**Hand-over note: customer visit, robotics teaching group**

The group runs robotics classes with a small six-axis desktop arm. One arm should serve several stations on a bench, so they want a powered linear sliding rail that carries it as a seventh axis. We expect to sell 400 a year.

**What it must do**
- 500 mm of travel at 150 mm/s, on a level bench.
- Carry 5 kg: the arm (1.5 kg), its tools and its control box. With the arm reaching out, the whole load tilts its seat with at most 2 N m, in any direction.
- Fixed to the bench and powered, hold against an 80 N push along the rail. Students' hands are close, so it must never press steadily with more than 140 N.
- Return to a taught place within 0.5 mm, and find its start after power-up.
- Survive a program error that drives it into either end at full speed.
- No surface above 60 °C after an hour of holding.
- Stand unfixed while the arm reaches out, and also accept bench screws.

**Size**
- At most 900 mm long and 320 mm wide, anywhere in the travel. Arm seat at most 80 mm above the bench. At most 5.5 kg without the arm.

**What it must fit**
- Arm base: eight M3 screws on a 150 mm circle, 15° to each side of both axes.
- The control box rides behind the arm on four M3 screws: two 122 mm behind the arm's axis, 48 mm apart, and two 62 mm behind it, 19 mm apart.
- The box has one stepper output, 12 V and 1.7 A a phase, and a limit input that expects a contact to open. Both come on one lead with a six-way PH plug, 2 mm pitch.
- The arm's 12 V, 5 A adapter (5.5 x 2.1 mm plug) stays still on the bench and must feed the moving box. The arm's 4.5 mm USB lead travels too.

Dry classrooms, some dust.

## Design

**What the arm asks of the carriage**

With its share of the cable chain the carriage weighs about 0.8 kg, so the guide carries 57 N and 2 N m. The push sets a window for the drive: more than 80 N, less than 140 N. The box has a single stepper output of 1.7 A, and everything must run from that.

**A belt, geared five to one**

A screw with 8 mm lead would turn at 150 / 8 x 60 = 1125 rpm, where a stepper on 12 V has little torque left. A 3 mm pitch belt on 40-tooth pulleys moves 120 mm a turn and needs 75 rpm. These pulleys also space the two runs well: the upper one lies just below the rail's top, and the lower one returns through a duct inside the rail.

A stepper of 0.42 N m at 1.7 A, straight on a pulley of 19.1 mm pitch radius, gives 22 N. With a 5:1 planetary head at 90 % it gives 0.42 x 5 x 0.9 / 0.0191 = 99 N. A 10:1 head would give 198 N and break the hand limit. So it is 5:1, with the motor at 375 rpm. About half the force, 49 N, is left when running. Bringing the 5.8 kg of carriage and load to speed in 0.1 s takes 9 N.

**Two motors on one output**

One motor at 1.7 A would reach the same 99 N, and the rail would be narrower. I use two in parallel, one on each side of the drive shaft. Each gets 0.85 A, so its windings make a quarter of the heat, which helps towards the 60 °C limit. The width of 284 mm is the price. The motors face each other, so one phase is reversed in the near one.

The 80 N push needs 1.53 N m at the shaft, and the two heads hold 1.89 N m. Each beam coupling passes 0.95 N m and is rated at 3 N m. The shaft's ends are round, so each coupling clamps wherever its energised motor stands, and the motors do not fight.

**Rods held along their whole length**

Two free 12 mm rods, held only at their ends, would sag 0.6 mm under 57 N at mid-span. I put two hardened 6 mm rods into the upper edges of a 6063 extrusion, 50 x 46.5 mm. Its floor and channel floor alone give about 42,000 mm⁴, so over the 429 mm between the feet it sags less than 0.04 mm.

Four bought grooved rollers grip the rods from outside. Tilting sideways puts 2 N m / 42 mm = 48 N on two rollers, 24 N each; tilting lengthwise puts up to 19 N on one. Diagonally that makes 31 N. With a quarter of the weight, one roller sees 45 N, which bends its 5 mm journal to about 38 MPa, and its 3.8 mm neck to as much as 86 MPa. The far two rollers sit on studs with 0.5 mm of eccentricity, which take out the play. The far plate screws go into the slider and not into these studs, so fitting the plate leaves the setting alone.

**Pulley housings split through the shaft**

Each housing is a block and a cap, 52 mm square, so a shaft drops in complete with its pulley and bearings. The belt pulls the shaft into the block, so the cap closes the seat without taking the belt's pull. The halves are doweled and bored together to keep the seats round.

The belt is tightened at the carriage. Each end lies in a toothed clamp under the slider, and a set screw in the slider's end pushes it in by up to 3.5 mm. A straight key reaches that screw above the end block with the arm in place. I set 120 N, more than the 99 N drive force, so neither run goes slack. One run then reaches at most 219 N, and a shaft carries at most 340 N.

**Home and overrun**

A lever microswitch under the plate meets a flag on the rail, and its contact opens there. The flag is 1 mm spring strip with slots that let it slide 3 mm, so the trip point can be set, and it yields if the carriage runs on.

Two rubber pegs stand 6 mm out at each end of the slider. With a modulus of 15 MPa they give 15 x 39.3 / 6 = 98 N/mm. The loaded carriage at 150 mm/s, with the motors still pushing, squeezes them 2.6 mm.

**Leads through one chain**

The adapter plugs into an inlet on a bracket fixed to the rail. A supply lead and a motor lead, 3.5 mm each, run through a drag chain of 10 x 15 mm inside. That leaves 6.5 mm above them for the USB lead. The chain's loop just fits under the plate. A small board joins the box's lead to the switch and the motor lead. Its contacts are rated at 2 A and carry 1.7 A.

**Making 400 a year**

- **Rail:** extruded, because one section forms the channel, the duct, the nut slots and the screw ports. The rod grooves are extruded open and rolled shut on the rods.
- **Blocks, caps, cages, slider and yokes:** milled from 6061, because their bores and seats need machining anyway.
- **Shafts and studs:** turned from 303 stainless.
- **Belt clamps:** sawn from toothed stock profile.
- **Plate, bracket and flag:** laser cut; the last two are then bent.
- **Switch housing:** printed in PA12, because it is open on several sides.
- **Feet:** moulded in ABS, with draft and cored undersides.

Motors with gear heads, pulleys, belt, bearings, rollers, couplings, chain and leads are bought.

**Putting it together**

1. Roll the rods into the rail, and slide in the nuts for the chain bracket. Run on the slider with its near rollers, then add the far rollers and set their eccentrics.
2. Screw on the end blocks, lay in the shafts, lay the belt in its clamps, and close the caps.
3. Add the geared motors with their cages, the flag, and the plate with its switch. Then tension the belt.
4. Fit the bracket, chain and leads. Tighten the inner coupling screws with both motors energised.
5. Press the rail into its two feet. They butt against the end blocks and trap it lengthwise.

For service, each cap comes off without disturbing the rail; at the drive end, the motor lead is unclipped from the cap and the four cage screws in it come out first.

**Check against the brief**

- **Travel:** met, 503 mm between bumpers.
- **Speed:** to be tested. I estimate 9.5 V of the 12 V at 150 mm/s.
- **Load:** met by calculation for the rail, with under 6 MPa where 6063-T6 yields at 170. Not yet shown for the studs: 303 yields at about 190 MPa, but the nut's preload must still be added in the neck. How long the rollers last with 45 N along their axes is to be tested.
- **Push:** met, 99 N against the limits of 80 and 140 N.
- **Return within 0.5 mm:** to be tested. A full step is 120 / (200 x 5) = 0.12 mm; gear play and belt stretch add to it.
- **Finding the start:** met, by the home switch.
- **Overrun:** to be tested. By calculation the pegs give 2.6 of their 6 mm; whether the flag spares the switch must be tried. It can press the lever with up to 2.6 x 5 = 13 N, and needs thinner strip if that is too much.
- **60 °C:** to be tested.
- **Standing unfixed:** met. The 94 mm wide feet resist 5.8 kg x 9.81 x 0.047 m = 2.7 N m against 2 N m, and at either stop the carriage's centre is still 50 mm inside the feet's outer ends, which gives 2.8 N m. Each foot has four 5.5 mm holes for bench screws.
- **Length:** met, 789 mm at home, where the tail stands out furthest, and 791 mm in an overrun.
- **Width and seat height:** met, 284 mm, and 69.5 mm on the feet.
- **Mass:** met. The estimate in the program is 4.3 kg, but the pieces add up to about 4.6 kg with feet.
- **Arm, box and leads:** met, on the given patterns and plugs. The USB lead's flexing life at 22.5 mm radius, five times its diameter, isn't shown; ask its maker.

These weak spots remain, and dust, feet and the chain's sag are still open:
- There is no brake, so the rail must not stand upright.
- There is no encoder, so lost steps show only at the next homing.
- The belt channel is open to dust. It needs a cover strip, unless a dust trial shows otherwise.
- Only friction holds the rail down in its feet, an estimated 175 N a foot, so a hard lift pulls it out. ABS creeps, so the grip will fade; each foot needs a screw into the rail, which isn't in the model yet.
- On its feet the chain's lower run starts 4.5 mm above the bench, and its sag is to be tested.

design.py (build123d, millimetres) builds the pieces and their assembly, and ends with product, the parts list, where each made piece names the folder of its shop programs. Its other words: bodies: what moves as one, the first standing still; joins: how the copies of a body hold; joints: a tree, each at 0 in the pose drawn; stops: copies that meet at the end of a range; loops: pins that close a linkage; couples: gears, screws, belts and cables; followers: pushed along until they touch; cables: drawn only; order: each copy with the way it comes from, and how far; show: about six seconds of the product at work; beside: lies by the product; limp: a chain's hinge; carries: the load of its use; yearly: how many are made in a year; spec: the ratings, loads, sizes and flows of such a product; drives: what moves each axis; tools: tool points with their payload; unit: two parts of one bought reducer or screw. Part 1 of 3:

FILE: design.py
"""Sliding rail for a desktop teaching arm: one belt-driven axis, 500 mm of travel, two opposed geared steppers."""
import math

from build123d import *


# ---- Layout: x runs from the drive shaft to the idler, heights are above the bench
AXIS_Z = 26
CENTRES = 675  # 225 belt pitches
CARRIAGE_X = 133.5
LEAD_IN = 0.5

# ---- End block and end cap: the two halves of a pulley housing, split through the shaft
BLOCK_L, BLOCK_S = 36, 52
POCKET_W, POCKET_H, POCKET_L, POCKET_R = 33, 45, 30, 5.5
CAP_POCKET_L, CAP_POCKET_W = 12.5, 26.6  # the cap's pocket narrows between its scallops
PILOT_D, PILOT_DEEP = 24, 5
SIDE_HOLE_X, SIDE_HOLE_Z = 24.5, 7.3  # M4, for a coupling cage; far enough out for a straight key to pass the gear head
DOWEL_D, DOWEL_L, DOWEL_Y, DOWEL_Z, DOWEL_DEEP = 3, 10, 21, 15, 6  # two ISO 2338 pins pair the halves, which are then bored as one
DOWEL_SLIP = 0.03  # the pins are tight in the block; the cap's holes are reamed so much larger
EDGE_BREAK = 0.3
CAP_BOLT, CAP_BOLT_DEEP = 21, 14  # M5 at the four corners
SCALLOP_X, SCALLOP, SCALLOP_R = 14, 11, 5.5
BADGE_D, BADGE_DEEP = 16, 1
LINES_Y, LINE_DEEP = (-8.4, -2.8, 2.8, 8.4), 0.35  # vee lines along the top
NOTCH_L, NOTCH_H, NOTCH_DEEP = 7.5, 9, 7  # opens the end of the side slot
NOTCH_R = 2.1
WINDOW_W, WINDOW_H, WINDOW_Z = 25, 4.4, 18.6  # belt ways
ROD_HOLE_D, ROD_HOLE_DEEP = 6.5, 3.5  # the rods cannot creep past these floors

# ---- Rail
RAIL_L = CENTRES - 2 * BLOCK_L
RAIL_W, RAIL_LOW, RAIL_TOP, RAIL_R = 50, 1, 47.5, 0.5
RAIL_WALL = 2
SHOULDER_Z, NECK_Y = 33, 19.5
LIP_Y, LIP_Z = 22.2, 38.5
CHANNEL_Y, CHANNEL_Z = 15.5, 36  # floor of the belt channel
SLOT_Z, SLOT_W, SLOT_LIP, SLOT_DEEP, SLOT_ROOM = 15.5, 5.2, 1.8, 6.3, 8.6  # slot 5 of the 20 mm profile series
DUCT_Z = 12  # roof of the belt's return duct
PORT_Y, PORT_Z, PORT_CORE, PORT_BOSS, PORT_DEEP = 11.5, (17, 31), 4.2, 8.4, 17  # M5 screw ports
ROD_D, ROD_Y, ROD_Z, ROD_OUT = 6, 21, 43, 3
LIP_SPREAD = 0.3  # as extruded, each lip stands this far open; one pass through the rolls presses both rods home to gauge and shuts the lips
RIB_T, RIB_Z = 4.5, 25.5  # the wall under the shoulder is thick enough to tap

# ---- Belt drive: HTD 3M
PITCH, TEETH, BELT_W = 3, 40, 20
PITCH_R = PITCH * TEETH / (2 * math.pi)
BELT_BACK, BELT_LAND, TOOTH_W, TOOTH_H = 0.8, 0.38, 2.2, 1.15  # back and land from the pitch line
BELT_TOP = AXIS_Z + PITCH_R + BELT_BACK
BELT_UNDER = AXIS_Z + PITCH_R - BELT_LAND
GROOVE_R = 1.2
PULLEY_FACE, PULLEY_FLANGE, PULLEY_FLANGE_D, PULLEY_SCREW = 22, 1.5, 42, 5
BEARING_BORE, BEARING_D, BEARING_B, BEARING_RING = 8, 19, 6, 11.5  # 698
BEARING_FLANGE_D, BEARING_FLANGE = 22, 1.5
SHAFT_D, SHAFT_FLAT, SHAFT_FLAT_L = 10, 0.5, 18
COLLAR_D, COLLAR_Y = 12, PULLEY_FACE / 2 + PULLEY_FLANGE  # the pulley stops on this collar, in the middle of its pocket
END_PLAY = 0.2  # of a shaft with its bearings between the walls of the pocket
SHOULDER_Y = (POCKET_W - END_PLAY) / 2 - BEARING_FLANGE
DRIVE_END_Y, IDLER_END_Y = 44, SHOULDER_Y + BEARING_B
SLIP, PRESS, BEARING_PRESS = 0.02, 0.03, 0.006  # off and on a shaft's diameter; bearing seats are k5

# ---- Coupling cage and geared motor
FLANGE_W, FLANGE_H, FLANGE_T, FLANGE_R = 62, 49, 6, 3
SPARE_HOLE_Z = 19.5
CAGE_L, CAGE_W, CAGE_WEB, CAGE_END = 37, 34, 5, 3
CAGE_WINDOW_R = 5.2
CAGE_SHAFT_HOLE, CAGE_PILOT_L, CAGE_SEAT = 12, 3, 2
GEAR_S, GEAR_L, GEAR_CORNER, GEAR_STEP, GEAR_EDGE = 45, 39, 4.5, 3, 0.8
GEAR_RATIO, GEAR_PILOT, GEAR_PILOT_H, GEAR_PCD, GEAR_HOLE_DEEP = 5, 26, 2, 35, 7  # the output face of a 42 mm planetary gearbox
OUTPUT_D, OUTPUT_L, OUTPUT_COLLAR_D, OUTPUT_COLLAR = 8, 16, 12, 3  # from that face
CARRIER_D, CARRIER_L, SUN_D = 28, 8, 7
MOTOR_Y = BLOCK_S / 2 + CAGE_L + GEAR_L
MOTOR_S, MOTOR_L, MOTOR_FRONT, MOTOR_REAR = 42.3, 40, 8, 10  # NEMA 17
MOTOR_HOLES, MOTOR_PILOT, MOTOR_PILOT_H, MOTOR_SHAFT_D = 31, 22, 2, 5  # NEMA 17
MOTOR_CORNER, STATOR_CORNER = 4, 7
ROTOR_D, MOTOR_SHAFT_L, TIE_HEAD, TIE_L = 25.6, 14, 2.2, 45
SOCKET_L, SOCKET_W, SOCKET_H, SOCKET_OUT, SOCKET_Z = 16, 6.6, 8.5, 6, -34  # in the rear cap
PLUG_L, PLUG_W, PLUG_H, PIN_PITCH = 13.8, 4.5, 6.85, 2  # JST PH, six ways
NOSE_L, NOSE_W, PLUG_IN, HEADER_L, HEADER_H, HEADER_BACK = 12.8, 3.5, 4.85, 13.9, 6, 0.75  # JST PH
COUPLING_D, COUPLING_L, BEAM_PITCH, COUPLING_SLIT = 25, 26, 1.9, 0.6
HUB_SCREW_Y, HUB_SCREW_Z, HUB_SCREW_SEAT = 7.8, 9.4, 3.5  # an M3 draws each slit hub shut
COUPLING_Y = BLOCK_S / 2 + CAGE_L - OUTPUT_COLLAR - COUPLING_L / 2  # it stops on the output's collar

# ---- Carriage: x is counted from the disc's centre
PLATE_Z, PLATE_T, DISC_D, PLATE_R = 60, 5, 166, 3
EAR_W, EAR_Y = 32, 99
TAIL_W, TAIL_X = 108, -163.5
TAIL_HOLE_D, TAIL_HOLE_X, TAIL_HOLE_Y = 9, (-155.5, -87.5), 46
ARM_PCD, ARM_ANGLE = 150, 15
BOX_HOLES = [(x, side * y) for x, y in ((-122, 24), (-62, 9.5)) for side in (-1, 1)]
SLIDER_L, SLIDER_W, SLIDER_R = 88, 83, 5
KEEL_Z = BELT_TOP + 0.1
STUD_X, STUD_Y = 35, 31.25
STUD_D, STUD_HEX, STUD_COLLAR, STUD_SHORT = 8, 10, 2, 0.3
STUD_THREAD_DEEP, STUD_OUT, STUD_LEAD_IN = 9.3, 3.5, 0.3
ECCENTRIC, ECCENTRIC_X, ECCENTRIC_HEAD_D, ECCENTRIC_HEAD, ECCENTRIC_WELL_D = 0.5, 24, 12, 3.5, 12.5
KEY, KEY_DEEP, KEY_PILOT_D, KEY_PILOT_DEEP, SPACER_D = 4, 3, 4.1, 4.5, 13  # the eccentric's socket and its washer
ROLLER_BORE, ROLLER_D, ROLLER_B, ROLLER_HUB, ROLLER_HUB_B = 5, 17, 8, 8.5, 9.75  # SG15
SLIDER_Z = ROD_Z + ROLLER_HUB_B / 2 + STUD_COLLAR
CLAMP_X, CLAMP_TEETH, CLAMP_W, CLAMP_T, CLAMP_STEP, CLAMP_SCREW_Y = 9 * PITCH, 8, 30, 7, 1.3, 12.6
YOKE_L, YOKE_T, YOKE_Z, YOKE_GAP, YOKE_HOLE_D, YOKE_PLAY = 14, 5, 51, BELT_W + 0.4, 3.2, 0.1
YOKE_POCKET_W, YOKE_POCKET_R = 32, 2.1
TAKE_UP, LET_OUT, TENSION_Z = 3.5, 1.5, 54.5
# Two pegs of 90 Shore A at each end give 98 N/mm. An overrun at full speed and load, with the motors still pushing, takes 2.6 of their 6 mm
BUMPER_D, BUMPER_L, BUMPER_OUT, BUMPER_Y, BUMPER_Z, BUMPER_SQUEEZE = 5, 10, 6, 6, 49.4, 0.5
WAY_X, WAY_W, WAY_DEEP = 4, 15, 5.5  # cable way across the slider, which lets the harness's plug through
HOME = BLOCK_L + BUMPER_OUT + SLIDER_L / 2 - CARRIAGE_X
TRAVEL = RAIL_L - SLIDER_L - 2 * BUMPER_OUT

# ---- Home switch: places are the carriage's x and y
HOUSING_X, HOUSING_Y, HOUSING_Z, HOUSING_WALL, HOUSING_R = (-13, 15), (-85, -43), 47, 2, 3
HOUSING_SCREW, HOUSING_SEAT = (8, -80), 3
HOUSING_PEG, PEG_D, PEG_H, PEG_HOLE_D, PEG_HOLE_DEEP = (-10, -45), 3, 2, 3.3, 2.5
EYE_L, EYE_W, EYE_T, EYE_SLOT = 4.5, 7, 3, (2, 3.4)  # the lead from the arm's box is tied here
BOARD_T, BOARD_R, PIN_HOLE, TERMINAL_HOLE, PIN_OUT, BOARD_PLAY = 1.6, 0.8, 0.8, 1.4, 1.5, 0.3
HOME_BOARD_X, HOME_BOARD_Y, HOME_BOARD_Z = (-11, 12.5), (-82.5, -47.5), 57.4  # its parts hang from it
BOARD_NOTCH, BOARD_RELIEF = (3.8, -75.5), (-1.5, -55)  # two corners are cut away, for the housing's screw and for the harness
BOARD_SCREWS, BOARD_SCREW_D, BOARD_SCREW_L, BOARD_HOLE, BOSS_D, BOSS_HOLE = ((-8, -68), (9, -71)), 2.2, 6.5, 2.4, 5.5, 1.8
BOX_SOCKET_AT, HARNESS_SOCKET_AT, SWITCH_AT = (-3.7, HOUSING_Y[0] + HEADER_H), (WAY_X, -62), (-6.5, -55)  # where their backs lie
SWITCH_L, SWITCH_H, SWITCH_T, SWITCH_PINS, SWITCH_BACK = 12.8, 6.5, 5.8, 5.08, 1.5  # D2F-L with right-angle pins
LEVER_X, LEVER_Z, LEVER_L, LEVER_W, LEVER_LIFT = -5.4, 6.8, 10.8, 3.2, 12.5
SWITCH_PRESSED = 7.6  # the lever's tip from the switch's back at home, between its trip point and its stop

# ---- Home flag: spring strip, which gives way at about 5 N/mm and spares the switch if the carriage overruns into its bumpers
FLAG_T, FLAG_BEND, FLAG_L, FLAG_H, FLAG_Y, FLAG_TOP = 1, 4, 31, 8, (44, 58), 57
FLAG_Z, FLAG_HOLES, FLAG_SLOT = 28.5, (12, 24), 3  # it lies above the walls of a foot
FLAG_X = CARRIAGE_X + HOME + SWITCH_AT[0] - SWITCH_PRESSED - FLAG_T

# ---- Chain bracket: it stands past the first foot, and also carries the supply inlet and the splice of the motor harness
SHEET_T, BEND_R, NUT_SPACING, BRACKET_R = 3, 3, 13, 2
BRACKET_X, BRACKET_W, BRACKET_H, BRACKET_Y = 143, 26, 22, (62, 99)
INLET_X, INLET_Y, INLET_Z, TAB_W, TAB_H = 98, 125, 15, 20, 23
INLET_D, INLET_L, INLET_THREAD, INLET_HOLE, INLET_NOSE = 11, 18, 8, 8.5, 8
BARREL_D, BARREL_L, BARREL_PIN, SUPPLY_PLUG_D, SUPPLY_PLUG_L = 5.5, 9.5, 2.1, 8, 22  # DC plug 5.5 x 2.1
SPLICE_AT, SPLICE_L, SPLICE_W, SPLICE_H, SPLICE_LUG, SPLICE_LUG_T = (100, 83), 20, 9, 6.5, 8, 3

# ---- Cables: tied to a tongue at each end of the chain, and gripped by clips on the way to their plugs
CABLE_D, TONGUE_L, TONGUE_T, STRAP_W, STRAP_T = 3.5, 7, 2.4, 2.5, 1
CLIP_S, CLIP_T, CLIP_GRIP, CLIP_Y, CLIP_Z = 10, 1.2, 0.3, 93, 12.5
TAIL_CLIP_AT, PARKED_AT = (-70, 38), (-135, 42)  # the supply lead waits under the tail for the arm's box
SPARE_X, SPARE_R = (-145, -105), 13  # it lies there in a loop, which lets its plug reach round the tail's edge to the box

# ---- Drag chain 10 x 15, R18
LINK_P, LINK_H, LINK_W, LINK_IN_W, LINK_BAR, LINK_PIN, LINK_PLAY = 20, 15, 23, 15, 2.5, 6, 0.2
LINK_BEND, LINK_STOP_R, LINK_STOP_D = 67, 5.3, 2
CHAIN_Y, CHAIN_PIN_X = 87, -12.5  # the last pin lies behind the ear's screws, so that the loop is still whole at the far stop
LINK_COUNT, LOWER_RUN = 25, 198
MOVING_END_X, MOVING_END_HOLE, FIXED_END_L, FIXED_END_HOLE, END_HOLE_Y = (-8.5, 10), -5, 27, 21.5, 4.5
LOOP_R = (PLATE_Z - LINK_H) / 2


def chain_pins(lower):
    """Where the pins lie, counted from the fixed end, with so much of the chain on the bench."""
    def point(s):
        a = min(max((s - lower) / LOOP_R, 0), math.pi)
        return min(s, lower) + LOOP_R * math.sin(a) - max(s - lower - math.pi * LOOP_R, 0), LOOP_R * (1 - math.cos(a))
    s, pins = 0, [(0, 0)]
    for _ in range(LINK_COUNT):
        for _ in range(12):
            s += LINK_P - math.dist(point(s), pins[-1])
        pins.append(point(s))
    return pins


def headings(pins):
    return [abs(math.degrees(math.atan2(z1 - z0, x1 - x0))) for (x0, z0), (x1, z1) in zip(pins, pins[1:])]


ANCHOR_X = CARRIAGE_X + CHAIN_PIN_X - chain_pins(LOWER_RUN)[-1][0]
PINS = [(ANCHOR_X + x, LINK_H / 2 + z) for x, z in chain_pins(LOWER_RUN)]
HEADINGS = headings(PINS)
ANCHOR_HOLES = [(ANCHOR_X - FIXED_END_HOLE, CHAIN_Y + side * END_HOLE_Y) for side in (-1, 1)]

# ---- Feet: the rail is pressed into their channels, and each foot is butted against an end block, so that they trap it lengthwise
FOOT_W, FOOT_L, FOOT_T, FOOT_H, FOOT_R, DRAFT = 94, 87, 7, 28, 3, 1
FOOT_CHANNEL, FOOT_FLOOR, FOOT_WALL, FOOT_ROOT = RAIL_W + 0.2, 5.5, 3.8, 0.8
FOOT_GRIP, GRIP_R, GRIP_LEAD_IN = RAIL_W - 0.4, 1, 4  # across the crests of the vee crush ribs, which stand opposite the outer gussets and have no draft
FOOT_ARCH, FOOT_ARCH_H = 52, 0.8
CHANNEL_DRAFT, CHANNEL_ROOT = 0.5, 0.4
FOOT_HOLE_D, FOOT_HOLE_X, FOOT_HOLE_Y = 5.5, 41, 36
GUSSET_Y, GUSSET_T, GUSSET_OUT, GUSSET_H = (-28.5, -14.5, 14.5, 28.5), 2.2, 6.5, 12
FOOT_BAND, FOOT_BAND_DEEP = 20, 0.5
FOOT_SKIN, FOOT_RIM, FOOT_RIB, FOOT_RIB_Y = 3, 2.2, 1.3, (-21.5, 0, 21.5)  # cored from below
FOOT_PLACES = ((147, -216), (273.5, -215))

# ---- Screws: clearance hole, and head diameter, head height and key of ISO 4762
CLEAR = {3: 3.4, 4: 4.5, 5: 5.5}
CAP_HEAD = {3: (5.5, 3, 2.5), 4: (7, 4, 3), 5: (8.5, 5, 4)}
SUNK_HEAD = {3: 6.72, 5: 11.2}
PULLEY_SCREW_L, TENSION_SCREW_L = 10, 12

UP = (Align.CENTER, Align.CENTER, Align.MIN)
DOWN = (Align.CENTER, Align.CENTER, Align.MAX)
SIDES = (-1, 1)


def between(a0, a1, b0, b1, radius=0):
    """A rectangle from a0 to a1 and from b0 to b1."""
    with BuildSketch() as shape:
        with Locations(((a0 + a1) / 2, (b0 + b1) / 2)):
            Rectangle(abs(a1 - a0), abs(b1 - b0))
        if radius:
            fillet(shape.vertices(), radius)
    return shape.sketch


def cut_square(side, corner):
    """A square with its corners cut off."""
    with BuildSketch() as shape:
        Rectangle(side, side)
        chamfer(shape.vertices(), corner)
    return shape.sketch


def turned(*outline):
    """The half section (radius, z) of a round piece."""
    with BuildSketch(Plane.XZ) as shape:
        with BuildLine():
            Polyline(*outline, close=True)
        make_face()
    return shape.sketch


def drilled(d, depth):
    """A blind hole below z = 0 that ends in the drill's point."""
    with BuildPart() as hole:
        revolve(turned((0, 0), (d / 2, 0), (d / 2, -depth), (0, -depth - 0.3 * d)), Axis.Z)
    return hole.part


def facing(point, way):
    """A place whose z axis points along way."""
    return Plane(point, z_dir=way).location


# ---------------------------------------------------------------- rail

def rail_section(spread=0):
    """With spread, the lips of the rods' grooves stand open."""
    side, back = RAIL_W / 2, RAIL_W / 2 - SLOT_DEEP
    lip, inner = side - SLOT_LIP, back - RAIL_WALL
    low, high = SLOT_Z - SLOT_ROOM / 2, SLOT_Z + SLOT_ROOM / 2
    outside = [(side, RAIL_LOW), (side, SLOT_Z - SLOT_W / 2), (lip, SLOT_Z - SLOT_W / 2), (lip, low), (back, low), (back, high), (lip, high),
               (lip, SLOT_Z + SLOT_W / 2), (side, SLOT_Z + SLOT_W / 2), (side, SHOULDER_Z), (NECK_Y, SHOULDER_Z), (NECK_Y, LIP_Z - 1.5),
               (LIP_Y, LIP_Z - spread / 2), (LIP_Y, RAIL_TOP + spread), *[(NECK_Y, RAIL_TOP)] * bool(spread), (CHANNEL_Y, RAIL_TOP), (CHANNEL_Y, CHANNEL_Z)]
    duct = [(side - RAIL_WALL, RAIL_LOW + RAIL_WALL), (side - RAIL_WALL, low - RAIL_WALL), (inner, low - RAIL_WALL), (inner, DUCT_Z)]
    hollow = [(PORT_Y, DUCT_Z + RAIL_WALL), (PORT_Y, PORT_Z[0] + 2), (inner, PORT_Z[0] + 2), (inner, high + RAIL_WALL), (side - RAIL_WALL, high + RAIL_WALL),
              (side - RAIL_WALL, RIB_Z), (side - RIB_T, RIB_Z), (side - RIB_T, SHOULDER_Z - RAIL_WALL), (PORT_Y, SHOULDER_Z - RAIL_WALL), (PORT_Y, CHANNEL_Z - RAIL_WALL)]
    ports = [(s * PORT_Y, z) for s in SIDES for z in PORT_Z]
    with BuildSketch() as section:
        for half, mode in ((outside, Mode.ADD), (duct, Mode.SUBTRACT), (hollow, Mode.SUBTRACT)):
            Polygon(*half, *[(-y, z) for y, z in half[::-1]], align=None, mode=mode)
        fillet(section.vertices(), RAIL_R)
        with Locations(*ports):
            Circle(PORT_BOSS / 2)
            Circle(PORT_CORE / 2, mode=Mode.SUBTRACT)
        for y, z in ports:  # each port is open over 60 degrees
            with Locations(Location((y, z), math.degrees(math.atan2(sum(PORT_Z) / 2 - z, -y)))):
                Rectangle(PORT_BOSS / 2 + 0.3, PORT_CORE / 2, align=(Align.MIN, Align.CENTER), mode=Mode.SUBTRACT)
        with Locations(*[(s * ROD_Y, ROD_Z) for s in SIDES]):
            Circle(ROD_D / 2, mode=Mode.SUBTRACT)
        for s in SIDES if spread else ():
            mouth = [(ROD_Y, ROD_D / 2), (LIP_Y, ROD_D / 2 + spread), (LIP_Y, -ROD_D / 2 - spread), (ROD_Y, -ROD_D / 2)]
            Polygon(*[(s * y, ROD_Z - s * z) for y, z in mouth], align=None, mode=Mode.SUBTRACT)
    return section.sketch


def make_rail(spread=0):
    with BuildPart() as rail:
        extrude(Plane.YZ * rail_section(spread), RAIL_L, dir=(1, 0, 0))
        with Locations(*[facing((FLAG_X + x - BLOCK_L, -RAIL_W / 2, FLAG_Z), (0, -1, 0)) for x in FLAG_HOLES]):
            Hole(3 / 2, RIB_T)
        with Locations(*[facing((x, s * PORT_Y, z), (way, 0, 0)) for x, way in ((0, -1), (RAIL_L, 1)) for s in SIDES for z in PORT_Z]):
            Hole(5 / 2, PORT_DEEP)
    return rail.part


def make_guide_rod():
    with BuildPart() as rod:
        Cylinder(ROD_D / 2, RAIL_L + 2 * ROD_OUT, align=UP)
        chamfer(rod.edges().filter_by(GeomType.CIRCLE), LEAD_IN)
    return rod.part


# ---------------------------------------------------------------- pulley housings

CORNER_BOLTS = [(a * CAP_BOLT, b * CAP_BOLT) for a in SIDES for b in SIDES]
DOWELS = [(s * DOWEL_Y, DOWEL_Z) for s in SIDES]
RAIL_BOLTS = [(s * PORT_Y, z - AXIS_Z) for s in SIDES for z in PORT_Z]


def housing_half(pocket_l, dowel_hole):
    """What block and cap share: pocket, half bearing seats, pilots, dowel holes, side holes and lines."""
    with BuildPart() as half:
        Box(BLOCK_L, BLOCK_S, BLOCK_S, align=(Align.MIN, Align.CENTER, Align.CENTER))
        chamfer(half.edges().group_by(Axis.X)[0] + half.edges().group_by(Axis.X)[-1], EDGE_BREAK)
        with BuildSketch(Plane.YZ):
            RectangleRounded(POCKET_W, POCKET_H, POCKET_R)
        extrude(amount=pocket_l, mode=Mode.SUBTRACT)
        with Locations(*[facing((0, s * BLOCK_S / 2, 0), (0, s, 0)) for s in SIDES]):
            CounterBoreHole(BEARING_D / 2, PILOT_D / 2, PILOT_DEEP, BLOCK_S / 2)
            CounterSinkHole(BEARING_D / 2, PILOT_D / 2 + LEAD_IN, PILOT_DEEP, 90)
        with Locations(*[facing((0, s * (BLOCK_S / 2 - PILOT_DEEP), 0), (0, s, 0)) for s in SIDES]):
            CounterSinkHole(BEARING_D / 2, BEARING_D / 2 + EDGE_BREAK, LEAD_IN, 90)
        with Locations(*[facing((0, y, z), (-1, 0, 0)) for y, z in DOWELS]):
            CounterSinkHole(dowel_hole / 2, DOWEL_D / 2 + EDGE_BREAK, DOWEL_DEEP, 90)
        with Locations(*[facing((SIDE_HOLE_X, s * BLOCK_S / 2, t * SIDE_HOLE_Z), (0, s, 0)) for s in SIDES for t in SIDES]):
            CounterSinkHole(4 / 2, 4 / 2 + 0.3, BLOCK_S / 2 - CAP_POCKET_W / 2, 90)
        with BuildSketch(Plane.YZ):
            with Locations(*[(y, BLOCK_S / 2) for y in LINES_Y]):
                RegularPolygon(LINE_DEEP, 4)
        extrude(amount=BLOCK_L, mode=Mode.SUBTRACT)
    return half.part


def make_end_block():
    with BuildPart() as block:
        add(housing_half(POCKET_L, DOWEL_D))
        with Locations(*[facing((0, y, z), (-1, 0, 0)) for y, z in CORNER_BOLTS]):
            Hole(5 / 2, CAP_BOLT_DEEP)
        with BuildSketch(Plane.YZ.offset(BLOCK_L)):
            with Locations(*[(0, s * WINDOW_Z) for s in SIDES]):
                SlotOverall(WINDOW_W, WINDOW_H)
            with Locations(*RAIL_BOLTS):
                Circle(CLEAR[5] / 2)
        extrude(amount=POCKET_L - BLOCK_L, mode=Mode.SUBTRACT)
        with Locations(*[facing((BLOCK_L, s * ROD_Y, ROD_Z - AXIS_Z), (1, 0, 0)) for s in SIDES]):
            CounterSinkHole(ROD_HOLE_D / 2, ROD_HOLE_D / 2 + 0.3, ROD_HOLE_DEEP, 90)
        with BuildSketch(Plane.YZ.offset(BLOCK_L)):
            with Locations(*[(s * BLOCK_S / 2, SLOT_Z - AXIS_Z) for s in SIDES]):
                RectangleRounded(2 * NOTCH_DEEP, NOTCH_H, NOTCH_R)
        extrude(amount=-NOTCH_L, mode=Mode.SUBTRACT)
    return block.part


def make_end_cap():
    with BuildPart() as cap:
        add(housing_half(CAP_POCKET_L, DOWEL_D + DOWEL_SLIP))
        with BuildSketch(Plane.YZ):
            RectangleRounded(CAP_POCKET_W, POCKET_H, POCKET_R)
        extrude(amount=POCKET_L, mode=Mode.SUBTRACT)
        with BuildSketch(Plane.YZ.offset(BLOCK_L)):
            with GridLocations(BLOCK_S, BLOCK_S, 2, 2):
                RectangleRounded(2 * SCALLOP, 2 * SCALLOP, SCALLOP_R)
        extrude(amount=SCALLOP_X - BLOCK_L, mode=Mode.SUBTRACT)
        with Locations(*[facing((0, y, z), (-1, 0, 0)) for y, z in CORNER_BOLTS]):
            Hole(CLEAR[5] / 2, SCALLOP_X)
        with Locations(facing((BLOCK_L, 0, 0), (1, 0, 0))):
            Hole(BADGE_D / 2, BADGE_DEEP)
    return cap.part


# ---------------------------------------------------------------- shafts, pulleys, bearings and belt

def shaft_half(end, d):
    """(radius, z) from the bearing's shoulder, of diameter d, out to one end."""
    seat, stub = (BEARING_BORE + BEARING_PRESS) / 2, (BEARING_BORE - SLIP) / 2
    half = [(d / 2, SHOULDER_Y - EDGE_BREAK), (d / 2 - EDGE_BREAK, SHOULDER_Y), (seat, SHOULDER_Y)]
    if end > IDLER_END_Y:
        return half + [(seat, IDLER_END_Y), (stub, IDLER_END_Y + 0.2), (stub, end - LEAD_IN), (stub - LEAD_IN, end)]
    return half + [(seat, end - LEAD_IN), (seat - LEAD_IN, end)]


def pulley_shaft(end):
    """Both journals lie in 698 bearings; the pulley slides on up to the collar, and its set screws bear on the flat."""
    collar = [(r, -z) for r, z in shaft_half(end, COLLAR_D)[::-1]] + [(COLLAR_D / 2, -COLLAR_Y), ((SHAFT_D - SLIP) / 2, -COLLAR_Y)]
    with BuildPart() as shaft:
        revolve(turned((0, -end), *collar, *shaft_half(end, SHAFT_D - SLIP), (0, end)), Axis.Z)
        with Locations((-SHAFT_D / 2, 0, 0)):
            Box(2 * SHAFT_FLAT, SHAFT_D, SHAFT_FLAT_L, mode=Mode.SUBTRACT)
    return shaft.part


def make_drive_shaft():
    """Its ends are round, so that the couplings can be clamped wherever the two energised motors stand."""
    return pulley_shaft(DRIVE_END_Y)


def make_idler_shaft():
    return pulley_shaft(IDLER_END_Y)


def make_pulley():
    with BuildPart() as pulley:
        with BuildSketch():
            Circle(PITCH_R - BELT_LAND)
            with PolarLocations(PITCH_R - BELT_LAND, TEETH):
                Circle(GROOVE_R, mode=Mode.SUBTRACT)
        extrude(amount=PULLEY_FACE / 2, both=True)
        with Locations(*[(0, 0, s * (PULLEY_FACE + PULLEY_FLANGE) / 2) for s in SIDES]):
            Cylinder(PULLEY_FLANGE_D / 2, PULLEY_FLANGE)
        with Locations(*[facing((0, 0, s * COLLAR_Y), (0, 0, s)) for s in SIDES]):
            CounterSinkHole(SHAFT_D / 2, SHAFT_D / 2 + EDGE_BREAK, COLLAR_Y, 90)
        with Locations(*[facing((-PITCH_R, 0, s * PULLEY_SCREW), (-1, 0, 0)) for s in SIDES]):
            Hole(4 / 2, PITCH_R)
    return pulley.part


def make_bearing_inner_ring():
    with BuildPart() as ring:
        Cylinder(BEARING_RING / 2, BEARING_B, align=UP)
        Hole(BEARING_BORE / 2)
        chamfer(ring.edges().filter_by(GeomType.CIRCLE), 0.25)
    return ring.part


def make_bearing_outer_ring():
    bore, shield, rim = BEARING_RING / 2 + 0.05, BEARING_D / 2 - 2.2, BEARING_D / 2
    with BuildPart() as ring:
        revolve(turned((bore, 0.6), (shield, 0.6), (shield, 0), (BEARING_FLANGE_D / 2, 0), (BEARING_FLANGE_D / 2, BEARING_FLANGE), (rim, BEARING_FLANGE),
                       (rim, BEARING_B - 0.3), (rim - 0.3, BEARING_B), (shield, BEARING_B), (shield, BEARING_B - 0.6), (bore, BEARING_B - 0.6)), Axis.Z)
    return ring.part


def belt_point(s, h):
    """The point that lies s along the belt from the top of the drive pulley, and h outside its pitch line."""
    wrap, r = PITCH * TEETH / 2, PITCH_R + h
    s %= 2 * (CENTRES + wrap)
    if s <= CENTRES:
        return s, r
    if s <= CENTRES + wrap:
        return CENTRES + r * math.sin((s - CENTRES) / PITCH_R), r * math.cos((s - CENTRES) / PITCH_R)
    if s <= 2 * CENTRES + wrap:
        return 2 * CENTRES + wrap - s, -r
    return -r * math.sin((s - 2 * CENTRES - wrap) / PITCH_R), -r * math.cos((s - 2 * CENTRES - wrap) / PITCH_R)


BELT_L = 2 * CENTRES + PITCH * TEETH


def make_belt():
    edges, last = [], belt_point(TOOTH_W / 2 - PITCH, -BELT_LAND)
    for s in range(0, BELT_L, PITCH):
        rise, tip, fall = belt_point(s - TOOTH_W / 2, -BELT_LAND), belt_point(s, -BELT_LAND - TOOTH_H), belt_point(s + TOOTH_W / 2, -BELT_LAND)
        edges += [Edge.make_line(last, rise), Edge.make_three_point_arc(rise, tip, fall)]
        last = fall
    with BuildPart() as belt:
        with BuildSketch():
            with Locations((CENTRES / 2, 0)):
                SlotCenterToCenter(CENTRES, 2 * (PITCH_R + BELT_BACK))
            add(Face(Wire(edges)), mode=Mode.SUBTRACT)
        extrude(amount=BELT_W / 2, both=True)
    return belt.part


# ---------------------------------------------------------------- motor side; the cage's z points away from the rail, the gear head's and the motor's towards it

CAGE_BOLTS = [(a * SIDE_HOLE_X, b * SIDE_HOLE_Z) for a in SIDES for b in SIDES]
CAGE_SPARES = [(a * SIDE_HOLE_X, b * SPARE_HOLE_Z) for a in SIDES for b in SIDES]
MOTOR_BOLTS = [(a * MOTOR_HOLES / 2, b * MOTOR_HOLES / 2) for a in SIDES for b in SIDES]
GEAR_BOLTS = [(a * GEAR_PCD / 2 * math.cos(math.pi / 4), b * GEAR_PCD / 2 * math.sin(math.pi / 4)) for a in SIDES for b in SIDES]
CAGE_COUNTERBORE, GEAR_BOLT_WAY = 7.5, 6
SOCKET = Plane((MOTOR_S / 2 + SOCKET_OUT - SOCKET_H, 0, SOCKET_Z), (0, 1, 0), (1, 0, 0)).location


def cage_window():
    return between(CAGE_WEB - GEAR_S / 2, GEAR_S / 2 - CAGE_WEB, FLANGE_T, CAGE_L - CAGE_END, CAGE_WINDOW_R)


def make_coupling_cage():
    """The gear head's screws and their key go in through the flange."""
    with BuildPart() as cage:
        with BuildSketch():
            RectangleRounded(FLANGE_W, FLANGE_H, FLANGE_R)
        extrude(amount=FLANGE_T)
        Box(CAGE_W, GEAR_S, CAGE_L, align=UP)
        Cylinder((PILOT_D - 2 * SLIP) / 2, CAGE_PILOT_L, align=DOWN)
        chamfer(cage.edges().group_by(Axis.Z)[0], EDGE_BREAK)
        with Locations((0, 0, CAGE_L)):
            CounterBoreHole(CAGE_SHAFT_HOLE / 2, GEAR_PILOT / 2, CAGE_L - FLANGE_T)
            CounterSinkHole(GEAR_PILOT / 2, GEAR_PILOT / 2 + LEAD_IN, LEAD_IN, 90)
        extrude(Plane.YZ * cage_window(), CAGE_W / 2, both=True, mode=Mode.SUBTRACT)
        with Locations(*[(x, y, FLANGE_T) for x, y in CAGE_BOLTS + CAGE_SPARES]):
            CounterBoreHole(CLEAR[4] / 2, CAGE_COUNTERBORE / 2, FLANGE_T - CAGE_SEAT, FLANGE_T)
        with Locations(*[facing((x, y, 0), (0, 0, -1)) for x, y in GEAR_BOLTS]):
            CounterBoreHole(CLEAR[3] / 2, GEAR_BOLT_WAY / 2, CAGE_L - CAGE_END, CAGE_L)
    return cage.part


HUB_SCREWS = [facing((-HUB_SCREW_SEAT, -HUB_SCREW_Y, s * HUB_SCREW_Z), (-1, 0, 0)) for s in SIDES]


def make_coupling():
    hub = COUPLING_L / 2 - 3 * BEAM_PITCH
    with BuildPart() as coupling:
        Cylinder(COUPLING_D / 2, COUPLING_L)
        Hole(OUTPUT_D / 2)
        chamfer(coupling.edges().filter_by(GeomType.CIRCLE), EDGE_BREAK)
        Cylinder(OUTPUT_D / 2 + EDGE_BREAK, 6 * BEAM_PITCH, mode=Mode.SUBTRACT)  # the beams stand clear of the shafts
        for k in range(7):  # the slits that let it flex
            with Locations(Location((0, 0, BEAM_PITCH * (k - 3)), (0, 0, 180 * k))):
                with Locations((-OUTPUT_D / 2 - 1, 0, 0)):
                    Box(COUPLING_D, COUPLING_D, COUPLING_SLIT, align=(Align.MIN, Align.CENTER, Align.CENTER), mode=Mode.SUBTRACT)
        with Locations(*[(0, -COUPLING_D / 4, s * (COUPLING_L - hub) / 2) for s in SIDES]):  # and those that let its hubs clamp
            Box(2 * COUPLING_SLIT, COUPLING_D / 2, hub, mode=Mode.SUBTRACT)
        with Locations(*HUB_SCREWS):
            Cylinder(CAP_HEAD[3][0] / 2 + 0.1, COUPLING_D / 2, align=UP, mode=Mode.SUBTRACT)
            Hole(3.2 / 2, HUB_SCREW_SEAT)
            Hole(3 / 2, COUPLING_D)
    return coupling.part


def make_gear_head():
    """It lies on the motor's flange, z = 0. Its ring gear, planets and bearings are inside the bought unit."""
    with BuildPart() as case:
        extrude(Plane.XY.offset(GEAR_STEP) * cut_square(GEAR_S, GEAR_CORNER), GEAR_L - GEAR_STEP)
        chamfer(case.edges().group_by(Axis.Z)[0], GEAR_EDGE)
        extrude(cut_square(MOTOR_S - 2 * GEAR_EDGE, MOTOR_CORNER), GEAR_STEP)  # a groove parts it from the adapter plate
        extrude(cut_square(MOTOR_S, MOTOR_CORNER), GEAR_STEP - GEAR_EDGE)
        with Locations((0, 0, GEAR_L)):
            Cylinder((GEAR_PILOT - SLIP) / 2, GEAR_PILOT_H, align=UP)
        chamfer(case.edges().group_by(Axis.Z)[-1], EDGE_BREAK)
        with Locations(facing((0, 0, 0), (0, 0, -1))):
            CounterBoreHole(OUTPUT_COLLAR_D / 2 + 0.05, MOTOR_PILOT / 2, MOTOR_PILOT_H, GEAR_L + GEAR_PILOT_H)
            with Locations(*MOTOR_BOLTS):
                Hole(3 / 2, TIE_HEAD + TIE_L - MOTOR_L + 1)
        with Locations((0, 0, MOTOR_SHAFT_L + 0.4)):
            Cylinder(CARRIER_D / 2 + 0.2, CARRIER_L + 0.2, align=UP, mode=Mode.SUBTRACT)
        with Locations(*[(x, y, GEAR_L) for x, y in GEAR_BOLTS]):
            Hole(3 / 2, GEAR_HOLE_DEEP)
    return case.part


def make_gear_head_output():
    low, collar, tip, shaft = MOTOR_SHAFT_L + 0.5, GEAR_L + OUTPUT_COLLAR, GEAR_L + OUTPUT_L, (OUTPUT_D - SLIP / 2) / 2
    with BuildPart() as output:
        revolve(turned((0, low), (CARRIER_D / 2, low), (CARRIER_D / 2, low + CARRIER_L), (OUTPUT_COLLAR_D / 2, low + CARRIER_L), (OUTPUT_COLLAR_D / 2, collar),
                       (shaft, collar), (shaft, tip - LEAD_IN), (shaft - LEAD_IN, tip), (0, tip)), Axis.Z)
    return output.part


def make_motor_caps():
    """The flange lies on z = 0 and the shaft points to +z."""
    with BuildPart() as caps:
        extrude(cut_square(MOTOR_S, MOTOR_CORNER), -MOTOR_FRONT)
        extrude(Plane.XY.offset(-MOTOR_L) * cut_square(MOTOR_S, MOTOR_CORNER), MOTOR_REAR)
        fillet(caps.edges().filter_by(Axis.Z), 2)
        chamfer(caps.edges().group_by(Axis.Z)[0], 0.6)
        Cylinder(MOTOR_PILOT / 2, MOTOR_PILOT_H, align=UP)
        with Locations(facing((0, 0, -MOTOR_L), (0, 0, -1))):
            CounterBoreHole(MOTOR_SHAFT_D / 2 + 0.05, 4.5, 2.5, MOTOR_L + MOTOR_PILOT_H)
            with Locations(*MOTOR_BOLTS):
                CounterBoreHole(3 / 2, 3.3, TIE_HEAD, MOTOR_L)
        with Locations(SOCKET):
            Box(SOCKET_L, SOCKET_W, SOCKET_H, align=UP, mode=Mode.SUBTRACT)
    return caps.part


def make_motor_stator():
    with BuildPart() as stator:
        extrude(Plane.XY.offset(-MOTOR_FRONT) * cut_square(MOTOR_S - 0.4, STATOR_CORNER), MOTOR_FRONT + MOTOR_REAR - MOTOR_L)
        fillet(stator.edges().filter_by(Axis.Z), 3)
        Hole(ROTOR_D / 2 + 0.2)
        with Locations(*MOTOR_BOLTS):
            Hole(3.2 / 2)
    return stator.part


def make_motor_rotor():
    with BuildPart() as rotor:
        with Locations((0, 0, 1.5 - MOTOR_L)):
            Cylinder((MOTOR_SHAFT_D - SLIP / 2) / 2, MOTOR_L - 1.5 + MOTOR_SHAFT_L, align=UP)
        chamfer(rotor.edges().filter_by(GeomType.CIRCLE), 0.3)
        with Locations((0, 0, -MOTOR_FRONT - 0.1)):
            Cylinder(ROTOR_D / 2, MOTOR_L - MOTOR_FRONT - MOTOR_REAR - 0.2, align=DOWN)
        with Locations((0, 0, MOTOR_SHAFT_L)):
            Cylinder(SUN_D / 2, CARRIER_L, align=DOWN)  # the sun wheel
    return rotor.part


def make_motor_tie_screws():
    with BuildPart() as screws:
        with Locations(*[(x, y, TIE_HEAD - MOTOR_L) for x, y in MOTOR_BOLTS]):
            Cylinder(2.7, TIE_HEAD - 0.2, align=DOWN)
            Cylinder(3 / 2, TIE_L, align=UP)
        fillet(screws.edges().group_by(Axis.Z)[0], 0.8)
        with Locations(*[(x, y, -MOTOR_L) for x, y in MOTOR_BOLTS]):
            Box(2.8, 0.7, 2.6, mode=Mode.SUBTRACT)
            Box(0.7, 2.8, 2.6, mode=Mode.SUBTRACT)
    return screws.part


def ph_outline(tight=0):
    """The nose of a six-way JST PH plug from above, with its key."""
    with BuildSketch() as shape:
        Rectangle(NOSE_L + tight, NOSE_W + tight)
        Rectangle(4, PLUG_W / 2, align=(Align.CENTER, Align.MIN))
    return shape.sketch


def make_motor_socket():
    """It stands on z = 0 and opens to +z."""
    with BuildPart() as socket:
        Box(SOCKET_L, SOCKET_W, SOCKET_H, align=UP)
        chamfer(socket.edges().group_by(Axis.Z)[-1], 0.3)
        extrude(Plane.XY.offset(SOCKET_H) * ph_outline(), -PLUG_IN, mode=Mode.SUBTRACT)
    return socket.part


def make_motor_plug():
    with BuildPart() as plug:
        extrude(ph_outline(PRESS), PLUG_IN)
        chamfer(plug.edges().group_by(Axis.Z)[0], 0.2)
        with Locations((0, 0, PLUG_IN)):
            Box(PLUG_L, PLUG_W, PLUG_H - PLUG_IN, align=UP)
    return plug.part


# ---------------------------------------------------------------- carriage

PLATE_BOLTS = [(a * STUD_X, b * STUD_Y) for b in SIDES for a in SIDES]
FIXED_STUDS, SLIDER_BOLTS = PLATE_BOLTS[:2], PLATE_BOLTS[2:]  # the near screws go into the pressed studs, the far ones into the slider
ECCENTRICS = [(a * ECCENTRIC_X, STUD_Y) for a in SIDES]
ECCENTRIC_Z = PLATE_Z - STUD_SHORT - ECCENTRIC_HEAD
ARM_HOLES = [(ARM_PCD / 2 * math.cos(math.radians(a)), ARM_PCD / 2 * math.sin(math.radians(a))) for k in range(4) for a in (90 * k - ARM_ANGLE, 90 * k + ARM_ANGLE)]
CHAIN_HOLES = [(CHAIN_PIN_X - MOVING_END_HOLE, CHAIN_Y + s * END_HOLE_Y) for s in SIDES]
PLATE_M3 = ARM_HOLES + CHAIN_HOLES + [HOUSING_SCREW] + BOX_HOLES
YOKE_POCKET_X = (CLAMP_X - YOKE_L / 2 - TAKE_UP - YOKE_POCKET_R, CLAMP_X + YOKE_L / 2 + LET_OUT + YOKE_POCKET_R)
KEEL_W = YOKE_GAP - 2 * YOKE_PLAY  # the yokes straddle the keel
YOKE_LEG = YOKE_Z - BELT_UNDER + CLAMP_STEP


def plate_outline():
    with BuildSketch() as outline:
        Circle(DISC_D / 2)
        Rectangle(EAR_W, 2 * EAR_Y)
        Rectangle(-TAIL_X, TAIL_W, align=(Align.MAX, Align.CENTER))
        fillet(outline.vertices().filter_by(lambda v: abs(v.Y) > 1), PLATE_R)
    return outline.sketch


def make_arm_plate():
    with BuildPart() as plate:
        extrude(plate_outline(), PLATE_T)
        with Locations(*[(x, s * TAIL_HOLE_Y) for x in TAIL_HOLE_X for s in SIDES]):
            Hole(TAIL_HOLE_D / 2)
        with Locations(*[(x, y, PLATE_T) for x, y in PLATE_BOLTS]):
            CounterSinkHole(CLEAR[5] / 2, SUNK_HEAD[5] / 2, PLATE_T, 90)
        with Locations(*[(x, y, PLATE_T) for x, y in PLATE_M3]):
            CounterSinkHole(3 / 2, 3 / 2 + 0.3, PLATE_T, 90)
        with Locations(facing((*HOUSING_PEG, 0), (0, 0, -1))):
            add(drilled(PEG_HOLE_D, PEG_HOLE_DEEP), mode=Mode.SUBTRACT)
    return plate.part


def yoke_pocket():
    return between(*YOKE_POCKET_X, -YOKE_POCKET_W / 2, YOKE_POCKET_W / 2, YOKE_POCKET_R)


def leg_slot(side):
    """The way of a yoke's leg through the slider."""
    return between(*YOKE_POCKET_X, side * KEEL_W / 2, side * YOKE_POCKET_W / 2, YOKE_POCKET_R)


def make_slider():
    """Its heights are counted from the bench."""
    top, high = Plane.XY.offset(PLATE_Z), PLATE_Z - SLIDER_Z
    with BuildPart() as slider:
        with BuildSketch(Plane.XY.offset(SLIDER_Z)):
            RectangleRounded(SLIDER_L, SLIDER_W, SLIDER_R)
        extrude(amount=high)
        with Locations((0, 0, SLIDER_Z)):
            Box(SLIDER_L, KEEL_W, SLIDER_Z - KEEL_Z, align=DOWN)  # this keel keeps the belt in the teeth of the clamps
        with Locations(*[facing((x, y, SLIDER_Z), (0, 0, -1)) for x, y in FIXED_STUDS]):
            CounterSinkHole(STUD_D / 2, STUD_D / 2 + STUD_LEAD_IN, high, 90)
        with Locations(*[(x, y, PLATE_Z) for x, y in ECCENTRICS]):
            CounterBoreHole(STUD_D / 2, ECCENTRIC_WELL_D / 2, PLATE_Z - ECCENTRIC_Z, high)
        with Locations(*[(x, y, ECCENTRIC_Z) for x, y in ECCENTRICS]):
            CounterSinkHole(STUD_D / 2, STUD_D / 2 + STUD_LEAD_IN, LEAD_IN, 90)
        with Locations(*[(x, y, PLATE_Z) for x, y in SLIDER_BOLTS]):
            Hole(5 / 2, high)
        for end in (Rot(0, 0, 0), Rot(0, 0, 180)):
            extrude(end * (top * yoke_pocket()), YOKE_Z - PLATE_Z, mode=Mode.SUBTRACT)
            for s in SIDES:
                extrude(end * (top * leg_slot(s)), -high, mode=Mode.SUBTRACT)
            with Locations(end * facing((SLIDER_L / 2, 0, TENSION_Z), (1, 0, 0))):
                Hole(4 / 2, SLIDER_L / 2 - YOKE_POCKET_X[1])
            with Locations(*[end * facing((SLIDER_L / 2, s * BUMPER_Y, BUMPER_Z), (1, 0, 0)) for s in SIDES]):
                add(drilled(BUMPER_D - BUMPER_SQUEEZE, BUMPER_L - BUMPER_OUT), mode=Mode.SUBTRACT)
        with Locations((WAY_X, 0, PLATE_Z)):
            Box(WAY_W, SLIDER_W, WAY_DEEP, align=DOWN, mode=Mode.SUBTRACT)
    return slider.part


STUD_PILOT_L = PLATE_Z - SLIDER_Z - STUD_SHORT
STUD_RELIEF_D, STUD_RELIEF_L, STUD_UNDER = 3.8, 1.5, 0.5  # the thread ends so far inside the roller
FIXED_PILOT, ECCENTRIC_PILOT, JOURNAL_D = STUD_D + PRESS, STUD_D - 1.5 * SLIP, ROLLER_BORE - SLIP / 2
STUD_TIP = -STUD_COLLAR - ROLLER_HUB_B - STUD_OUT


def journal(top):
    """The half section of a stud from top down, through the roller and its nut. The slider's underside is z = 0."""
    relief = STUD_TIP + STUD_OUT + STUD_UNDER
    return turned((0, top), (JOURNAL_D / 2, top), (JOURNAL_D / 2, relief + STUD_RELIEF_L), (STUD_RELIEF_D / 2, relief + STUD_RELIEF_L),
                  (STUD_RELIEF_D / 2, relief), (5 / 2, relief), (5 / 2, STUD_TIP + LEAD_IN), (5 / 2 - LEAD_IN, STUD_TIP), (0, STUD_TIP))


def make_fixed_stud():
    """It is pressed in from below, up to its collar; the plate's screw goes into the pilot."""
    with BuildPart() as stud:
        Cylinder(FIXED_PILOT / 2, STUD_PILOT_L, align=UP)
        chamfer(stud.edges().group_by(Axis.Z)[-1], LEAD_IN)
        with BuildSketch():
            RegularPolygon(STUD_HEX / 2, 6, major_radius=False)
        extrude(amount=-STUD_COLLAR)
        with Locations((0, 0, STUD_PILOT_L)):
            CounterSinkHole(5 / 2, 5 / 2 + 0.1, STUD_THREAD_DEEP, 90)
        revolve(journal(-STUD_COLLAR), Axis.Z)
    return stud.part


def make_eccentric_stud():
    """It drops in from above, and is turned by a key in its head. The roller's nut then clamps the slider between head and spacer."""
    seat, pilot, head = STUD_PILOT_L - ECCENTRIC_HEAD, ECCENTRIC_PILOT / 2, ECCENTRIC_HEAD_D / 2
    with BuildPart() as stud:
        revolve(turned((0, STUD_SHORT), (pilot - LEAD_IN, STUD_SHORT), (pilot, STUD_SHORT + LEAD_IN), (pilot, seat), (head, seat), (head, STUD_PILOT_L), (0, STUD_PILOT_L)), Axis.Z)
        revolve(Pos(ECCENTRIC, 0, 0) * journal(STUD_SHORT), Axis((ECCENTRIC, 0, 0), (0, 0, 1)))
        with Locations((0, 0, STUD_PILOT_L)):
            add(drilled(KEY_PILOT_D, KEY_PILOT_DEEP), mode=Mode.SUBTRACT)
        extrude(key_socket(STUD_PILOT_L, KEY), -KEY_DEEP, mode=Mode.SUBTRACT)
    return stud.part

def make_roller_spacer():
    with BuildPart() as spacer:
        Cylinder(SPACER_D / 2, STUD_COLLAR, align=DOWN)
        Hole((ROLLER_BORE + 0.1) / 2)
    return spacer.part


def make_roller_inner_ring():
    with BuildPart() as ring:
        Cylinder(ROLLER_HUB / 2, ROLLER_HUB_B)
        Hole(ROLLER_BORE / 2)
        chamfer(ring.edges().filter_by(GeomType.CIRCLE), 0.25)
    return ring.part


def make_roller_outer_ring():
    with BuildPart() as ring:
        with BuildSketch(Plane.XZ):
            add(between(ROLLER_HUB / 2 + 0.05, ROLLER_D / 2, -ROLLER_B / 2, ROLLER_B / 2))
            with Locations((STUD_Y - ROD_Y + 0.05, 0)):
                Circle(ROD_D / 2 + 0.06, mode=Mode.SUBTRACT)
        revolve(axis=Axis.Z)
    return ring.part


def clamp_section():
    """Heights are counted from the belt's land."""
    with BuildSketch() as section:
        Rectangle(CLAMP_TEETH * PITCH + 1, CLAMP_T, align=(Align.CENTER, Align.MAX))
        fillet(section.vertices(), 0.4)
        with GridLocations(PITCH, 0, CLAMP_TEETH, 1):
            Circle(GROOVE_R, mode=Mode.SUBTRACT)
    return section.sketch


def make_belt_clamp():
    """Its teeth hold the belt's end by their form; the yoke's legs stand on the steps at its sides."""
    with BuildPart() as clamp:
        extrude(Plane.XZ * clamp_section(), CLAMP_W / 2, both=True)
        for s in SIDES:
            extrude(between(-CLAMP_TEETH * PITCH, CLAMP_TEETH * PITCH, s * KEEL_W / 2, s * CLAMP_W), -CLAMP_STEP, mode=Mode.SUBTRACT)
        with GridLocations(0, 2 * CLAMP_SCREW_Y, 1, 2):
            Hole(3 / 2, CLAMP_T)
    return clamp.part


def make_tension_yoke():
    """It is screwed hard down on its clamp, and the two slide on the keel as one. The belt draws them against the tension screw in the slider's end."""
    with BuildPart() as yoke:
        Box(YOKE_L, CLAMP_W, YOKE_T, align=UP)
        with GridLocations(0, (CLAMP_W + YOKE_GAP) / 2, 1, 2):
            Box(YOKE_L, (CLAMP_W - YOKE_GAP) / 2, YOKE_LEG, align=DOWN)
        with GridLocations(0, 2 * CLAMP_SCREW_Y, 1, 2):
            Hole(YOKE_HOLE_D / 2)
    return yoke.part


def make_bumper():
    with BuildPart() as bumper:
        Cylinder(BUMPER_D / 2, BUMPER_L, align=DOWN)
    return bumper.part


# ---------------------------------------------------------------- home switch

PARTS_Z = HOME_BOARD_Z - BOARD_T
HOME_SOCKETS = [Plane((x, y, PARTS_Z - PLUG_W / 2), (s, 0, 0), (0, s, 0)).location for (x, y), s in zip((BOX_SOCKET_AT, HARNESS_SOCKET_AT), SIDES)]
HOME_SWITCH = Plane((*SWITCH_AT, PARTS_Z - SWITCH_T / 2), (0, 1, 0), (-1, 0, 0)).location
BOARD_MIDDLE = (sum(HOME_BOARD_X) / 2, sum(HOME_BOARD_Y) / 2)


def on_board(x, y):
    """Where a place of the carriage lies on the home board, which is upside down."""
    return x - BOARD_MIDDLE[0], BOARD_MIDDLE[1] - y


BOX_PINS, HARNESS_PINS = ([on_board(*tuple((socket * Pos((k - 2.5) * PIN_PITCH, 0, -HEADER_BACK)).position)[:2]) for k in range(6)] for socket in HOME_SOCKETS)
SWITCH_TERMINALS = [on_board(SWITCH_AT[0] + SWITCH_BACK, SWITCH_AT[1] + k * SWITCH_PINS) for k in (-1, 0, 1)]
BOARD_HOLES = [on_board(*at) for at in BOARD_SCREWS]
BOARD_CORNERS = [on_board(x, y) for x, y in ((HOME_BOARD_X[0], HOME_BOARD_Y[1]), (BOARD_RELIEF[0], HOME_BOARD_Y[1]), BOARD_RELIEF, (HOME_BOARD_X[1], BOARD_RELIEF[1]),
                                             (HOME_BOARD_X[1], BOARD_NOTCH[1]), BOARD_NOTCH, (BOARD_NOTCH[0], HOME_BOARD_Y[0]), (HOME_BOARD_X[0], HOME_BOARD_Y[0]))]


def make_switch_housing():
    """It hangs under the plate, which is z = 0. The switch looks out to -x, the box's socket outward, and the harness's socket at the slider."""
    (front, back), (outer, inner), deep = HOUSING_X, HOUSING_Y, PLATE_Z - HOUSING_Z
    room, floor = deep - HOUSING_WALL, Plane.XY.offset(-deep)
    left, right, end = HOME_BOARD_X[0] - BOARD_PLAY, HOME_BOARD_X[1] + BOARD_PLAY, HOME_BOARD_Y[1] + BOARD_PLAY
    with BuildPart() as housing:
        with BuildSketch() as outline:
            add(between(front, back, outer, inner))
            fillet(outline.vertices().group_by(Axis.X)[-1], HOUSING_R)
        extrude(amount=-deep)
        with BuildSketch():
            add(between(left, right, BOARD_NOTCH[1] - BOARD_PLAY, end))
            add(between(left, BOARD_NOTCH[0] + BOARD_PLAY, outer, end))
            add(between(front, left, SWITCH_AT[1] - SWITCH_L / 2 - 1, end))
        extrude(amount=-room, mode=Mode.SUBTRACT)
        extrude(between(WAY_X - WAY_W / 2, WAY_X + WAY_W / 2, HARNESS_SOCKET_AT[1] + HEADER_H, inner), -deep, mode=Mode.SUBTRACT)  # a finger reaches the plug from below
        with Locations(*[(x, y, -room) for x, y in BOARD_SCREWS]):
            Cylinder(BOSS_D / 2, PARTS_Z - HOUSING_Z - HOUSING_WALL, align=UP)
        with Locations(*[(x, y, PARTS_Z - PLATE_Z) for x, y in BOARD_SCREWS]):
            Hole(BOSS_HOLE / 2, BOARD_SCREW_L)
        with BuildSketch(floor):
            add(between(front - EYE_L, front, outer, outer + EYE_W))
            with Locations((front - EYE_SLOT[0] / 2, outer + EYE_W / 2)):
                Rectangle(*EYE_SLOT, mode=Mode.SUBTRACT)
        extrude(amount=EYE_T)
        with Locations(facing((*HOUSING_SCREW, -deep), (0, 0, -1))):
            CounterBoreHole(CLEAR[3] / 2, 3, HOUSING_SEAT, deep)
        with Locations(HOUSING_PEG):
            Cylinder(PEG_D / 2, PEG_H, align=UP)
        chamfer(housing.edges().group_by(Axis.Z)[-1], 0.4)
    return housing.part


def board_outline():
    with BuildSketch() as outline:
        Polygon(*BOARD_CORNERS, align=None)
        fillet(outline.vertices(), BOARD_R)
    return outline.sketch


def make_home_board():
    with BuildPart() as board:
        extrude(board_outline(), BOARD_T, dir=(0, 0, 1))
        for places, d in ((BOX_PINS + HARNESS_PINS, PIN_HOLE), (SWITCH_TERMINALS, TERMINAL_HOLE), (BOARD_HOLES, BOARD_HOLE)):
            with Locations(*places):
                Hole(d / 2)
    return board.part


def bent_pins(count, pitch, width, back, reach):
    """Right-angle pins that leave a part's back, z = 0, and turn to -y through the board."""
    with BuildPart() as pins:
        with GridLocations(pitch, 0, count, 1):
            Box(width, 0.5, back + 0.25, align=DOWN)
            with Locations((0, 0, -back)):
                Box(width, reach + BOARD_T + PIN_OUT, 0.5, align=(Align.CENTER, Align.MAX, Align.CENTER))
    return pins.part


def make_home_socket():
    """It opens to +z, and its -y side lies on the board."""
    with BuildPart() as socket:
        Box(HEADER_L, PLUG_W, HEADER_H, align=UP)
        extrude(Plane.XY.offset(HEADER_H) * ph_outline(), -PLUG_IN, mode=Mode.SUBTRACT)
        add(bent_pins(6, PIN_PITCH, 0.5, HEADER_BACK, PLUG_W / 2))
    return socket.part


def make_home_switch_case():
    """It stands on z = 0."""
    with BuildPart() as case:
        Box(SWITCH_L, SWITCH_T, SWITCH_H, align=UP)
        chamfer(case.edges().filter_by(Axis.Y), 0.4)
        with Locations(*[facing((s * 3.25, 0, 1.5), (0, 1, 0)) for s in SIDES]):
            Cylinder(1, SWITCH_T, mode=Mode.SUBTRACT)
        with Locations((-1.5, 0, SWITCH_H)):
            Box(2.5, 1.7, 2.8, align=DOWN, mode=Mode.SUBTRACT)  # the plunger's guide
        with Locations(facing((LEVER_X, 0, LEVER_Z), (0, 1, 0))):
            Cylinder(0.65, LEVER_W + 0.2, mode=Mode.SUBTRACT)
    return case.part


def make_home_switch_lever():
    with BuildPart() as lever:
        with Locations(Location((LEVER_X, 0, LEVER_Z), (0, -LEVER_LIFT, 0))):
            Cylinder(0.6, LEVER_W, rotation=(90, 0, 0))
            Box(LEVER_L, LEVER_W, 0.3, align=(Align.MIN, Align.CENTER, Align.CENTER))
        with Locations((-1.5, 0, SWITCH_H - 1)):
            Cylinder(0.8, 2.1, align=UP)  # the plunger, which follows the lever
    return lever.part


def make_home_switch_terminals():
    return bent_pins(3, SWITCH_PINS, 1.2, SWITCH_BACK, SWITCH_T / 2)


def bent_angle(leg_a, leg_b, sheet, bend):
    """The section of a sheet bent square, with its outer corner at the origin."""
    with BuildSketch() as section:
        Polygon((0, 0), (leg_a, 0), (leg_a, sheet), (sheet, sheet), (sheet, leg_b), (0, leg_b), align=None)
        fillet(section.vertices().sort_by_distance((0, 0, 0))[0], bend + sheet)
        fillet(section.vertices().sort_by_distance((sheet, sheet, 0))[0], bend)
    return section.sketch


def flag_outline():
    """The flag's standing leg: y from the rail's side, z from its screws. The rollers pass over its lower arm."""
    near, far = (RAIL_W / 2 - y for y in FLAG_Y)
    top, low = FLAG_TOP - FLAG_Z, FLAG_H / 2
    with BuildSketch() as outline:
        Polygon((0, -low), (0, low), (near + 3, low), (near, low + 6), (near, top), (far, top), (far, top - 12), (near - 3, -low), align=None)
        fillet(outline.vertices().filter_by(lambda v: v.X < 0), BRACKET_R)
    return outline.sketch


def make_home_flag():
    """Its foot lies on the rail's side, y = 0, and points to the switch; it is slid in its slots to set the trip point."""
    with BuildPart() as flag:
        extrude(Plane.YZ * flag_outline(), FLAG_L, dir=(1, 0, 0))
        extrude(Rot(180, 0, 0) * bent_angle(FLAG_L, FLAG_Y[1], FLAG_T, FLAG_BEND), FLAG_TOP, both=True, mode=Mode.INTERSECT)
        with BuildSketch(Plane.XZ):
            with Locations(*[(x, 0) for x in FLAG_HOLES]):
                SlotCenterToCenter(FLAG_SLOT, CLEAR[3])
        extrude(amount=FLAG_T, mode=Mode.SUBTRACT)
    return flag.part


# ---------------------------------------------------------------- drag chain and leads

BRACKET_ORIGIN = Vector(BRACKET_X, RAIL_W / 2, 0)
SPLICE_SCREW = (SPLICE_AT[0], SPLICE_AT[1] - SPLICE_LUG)
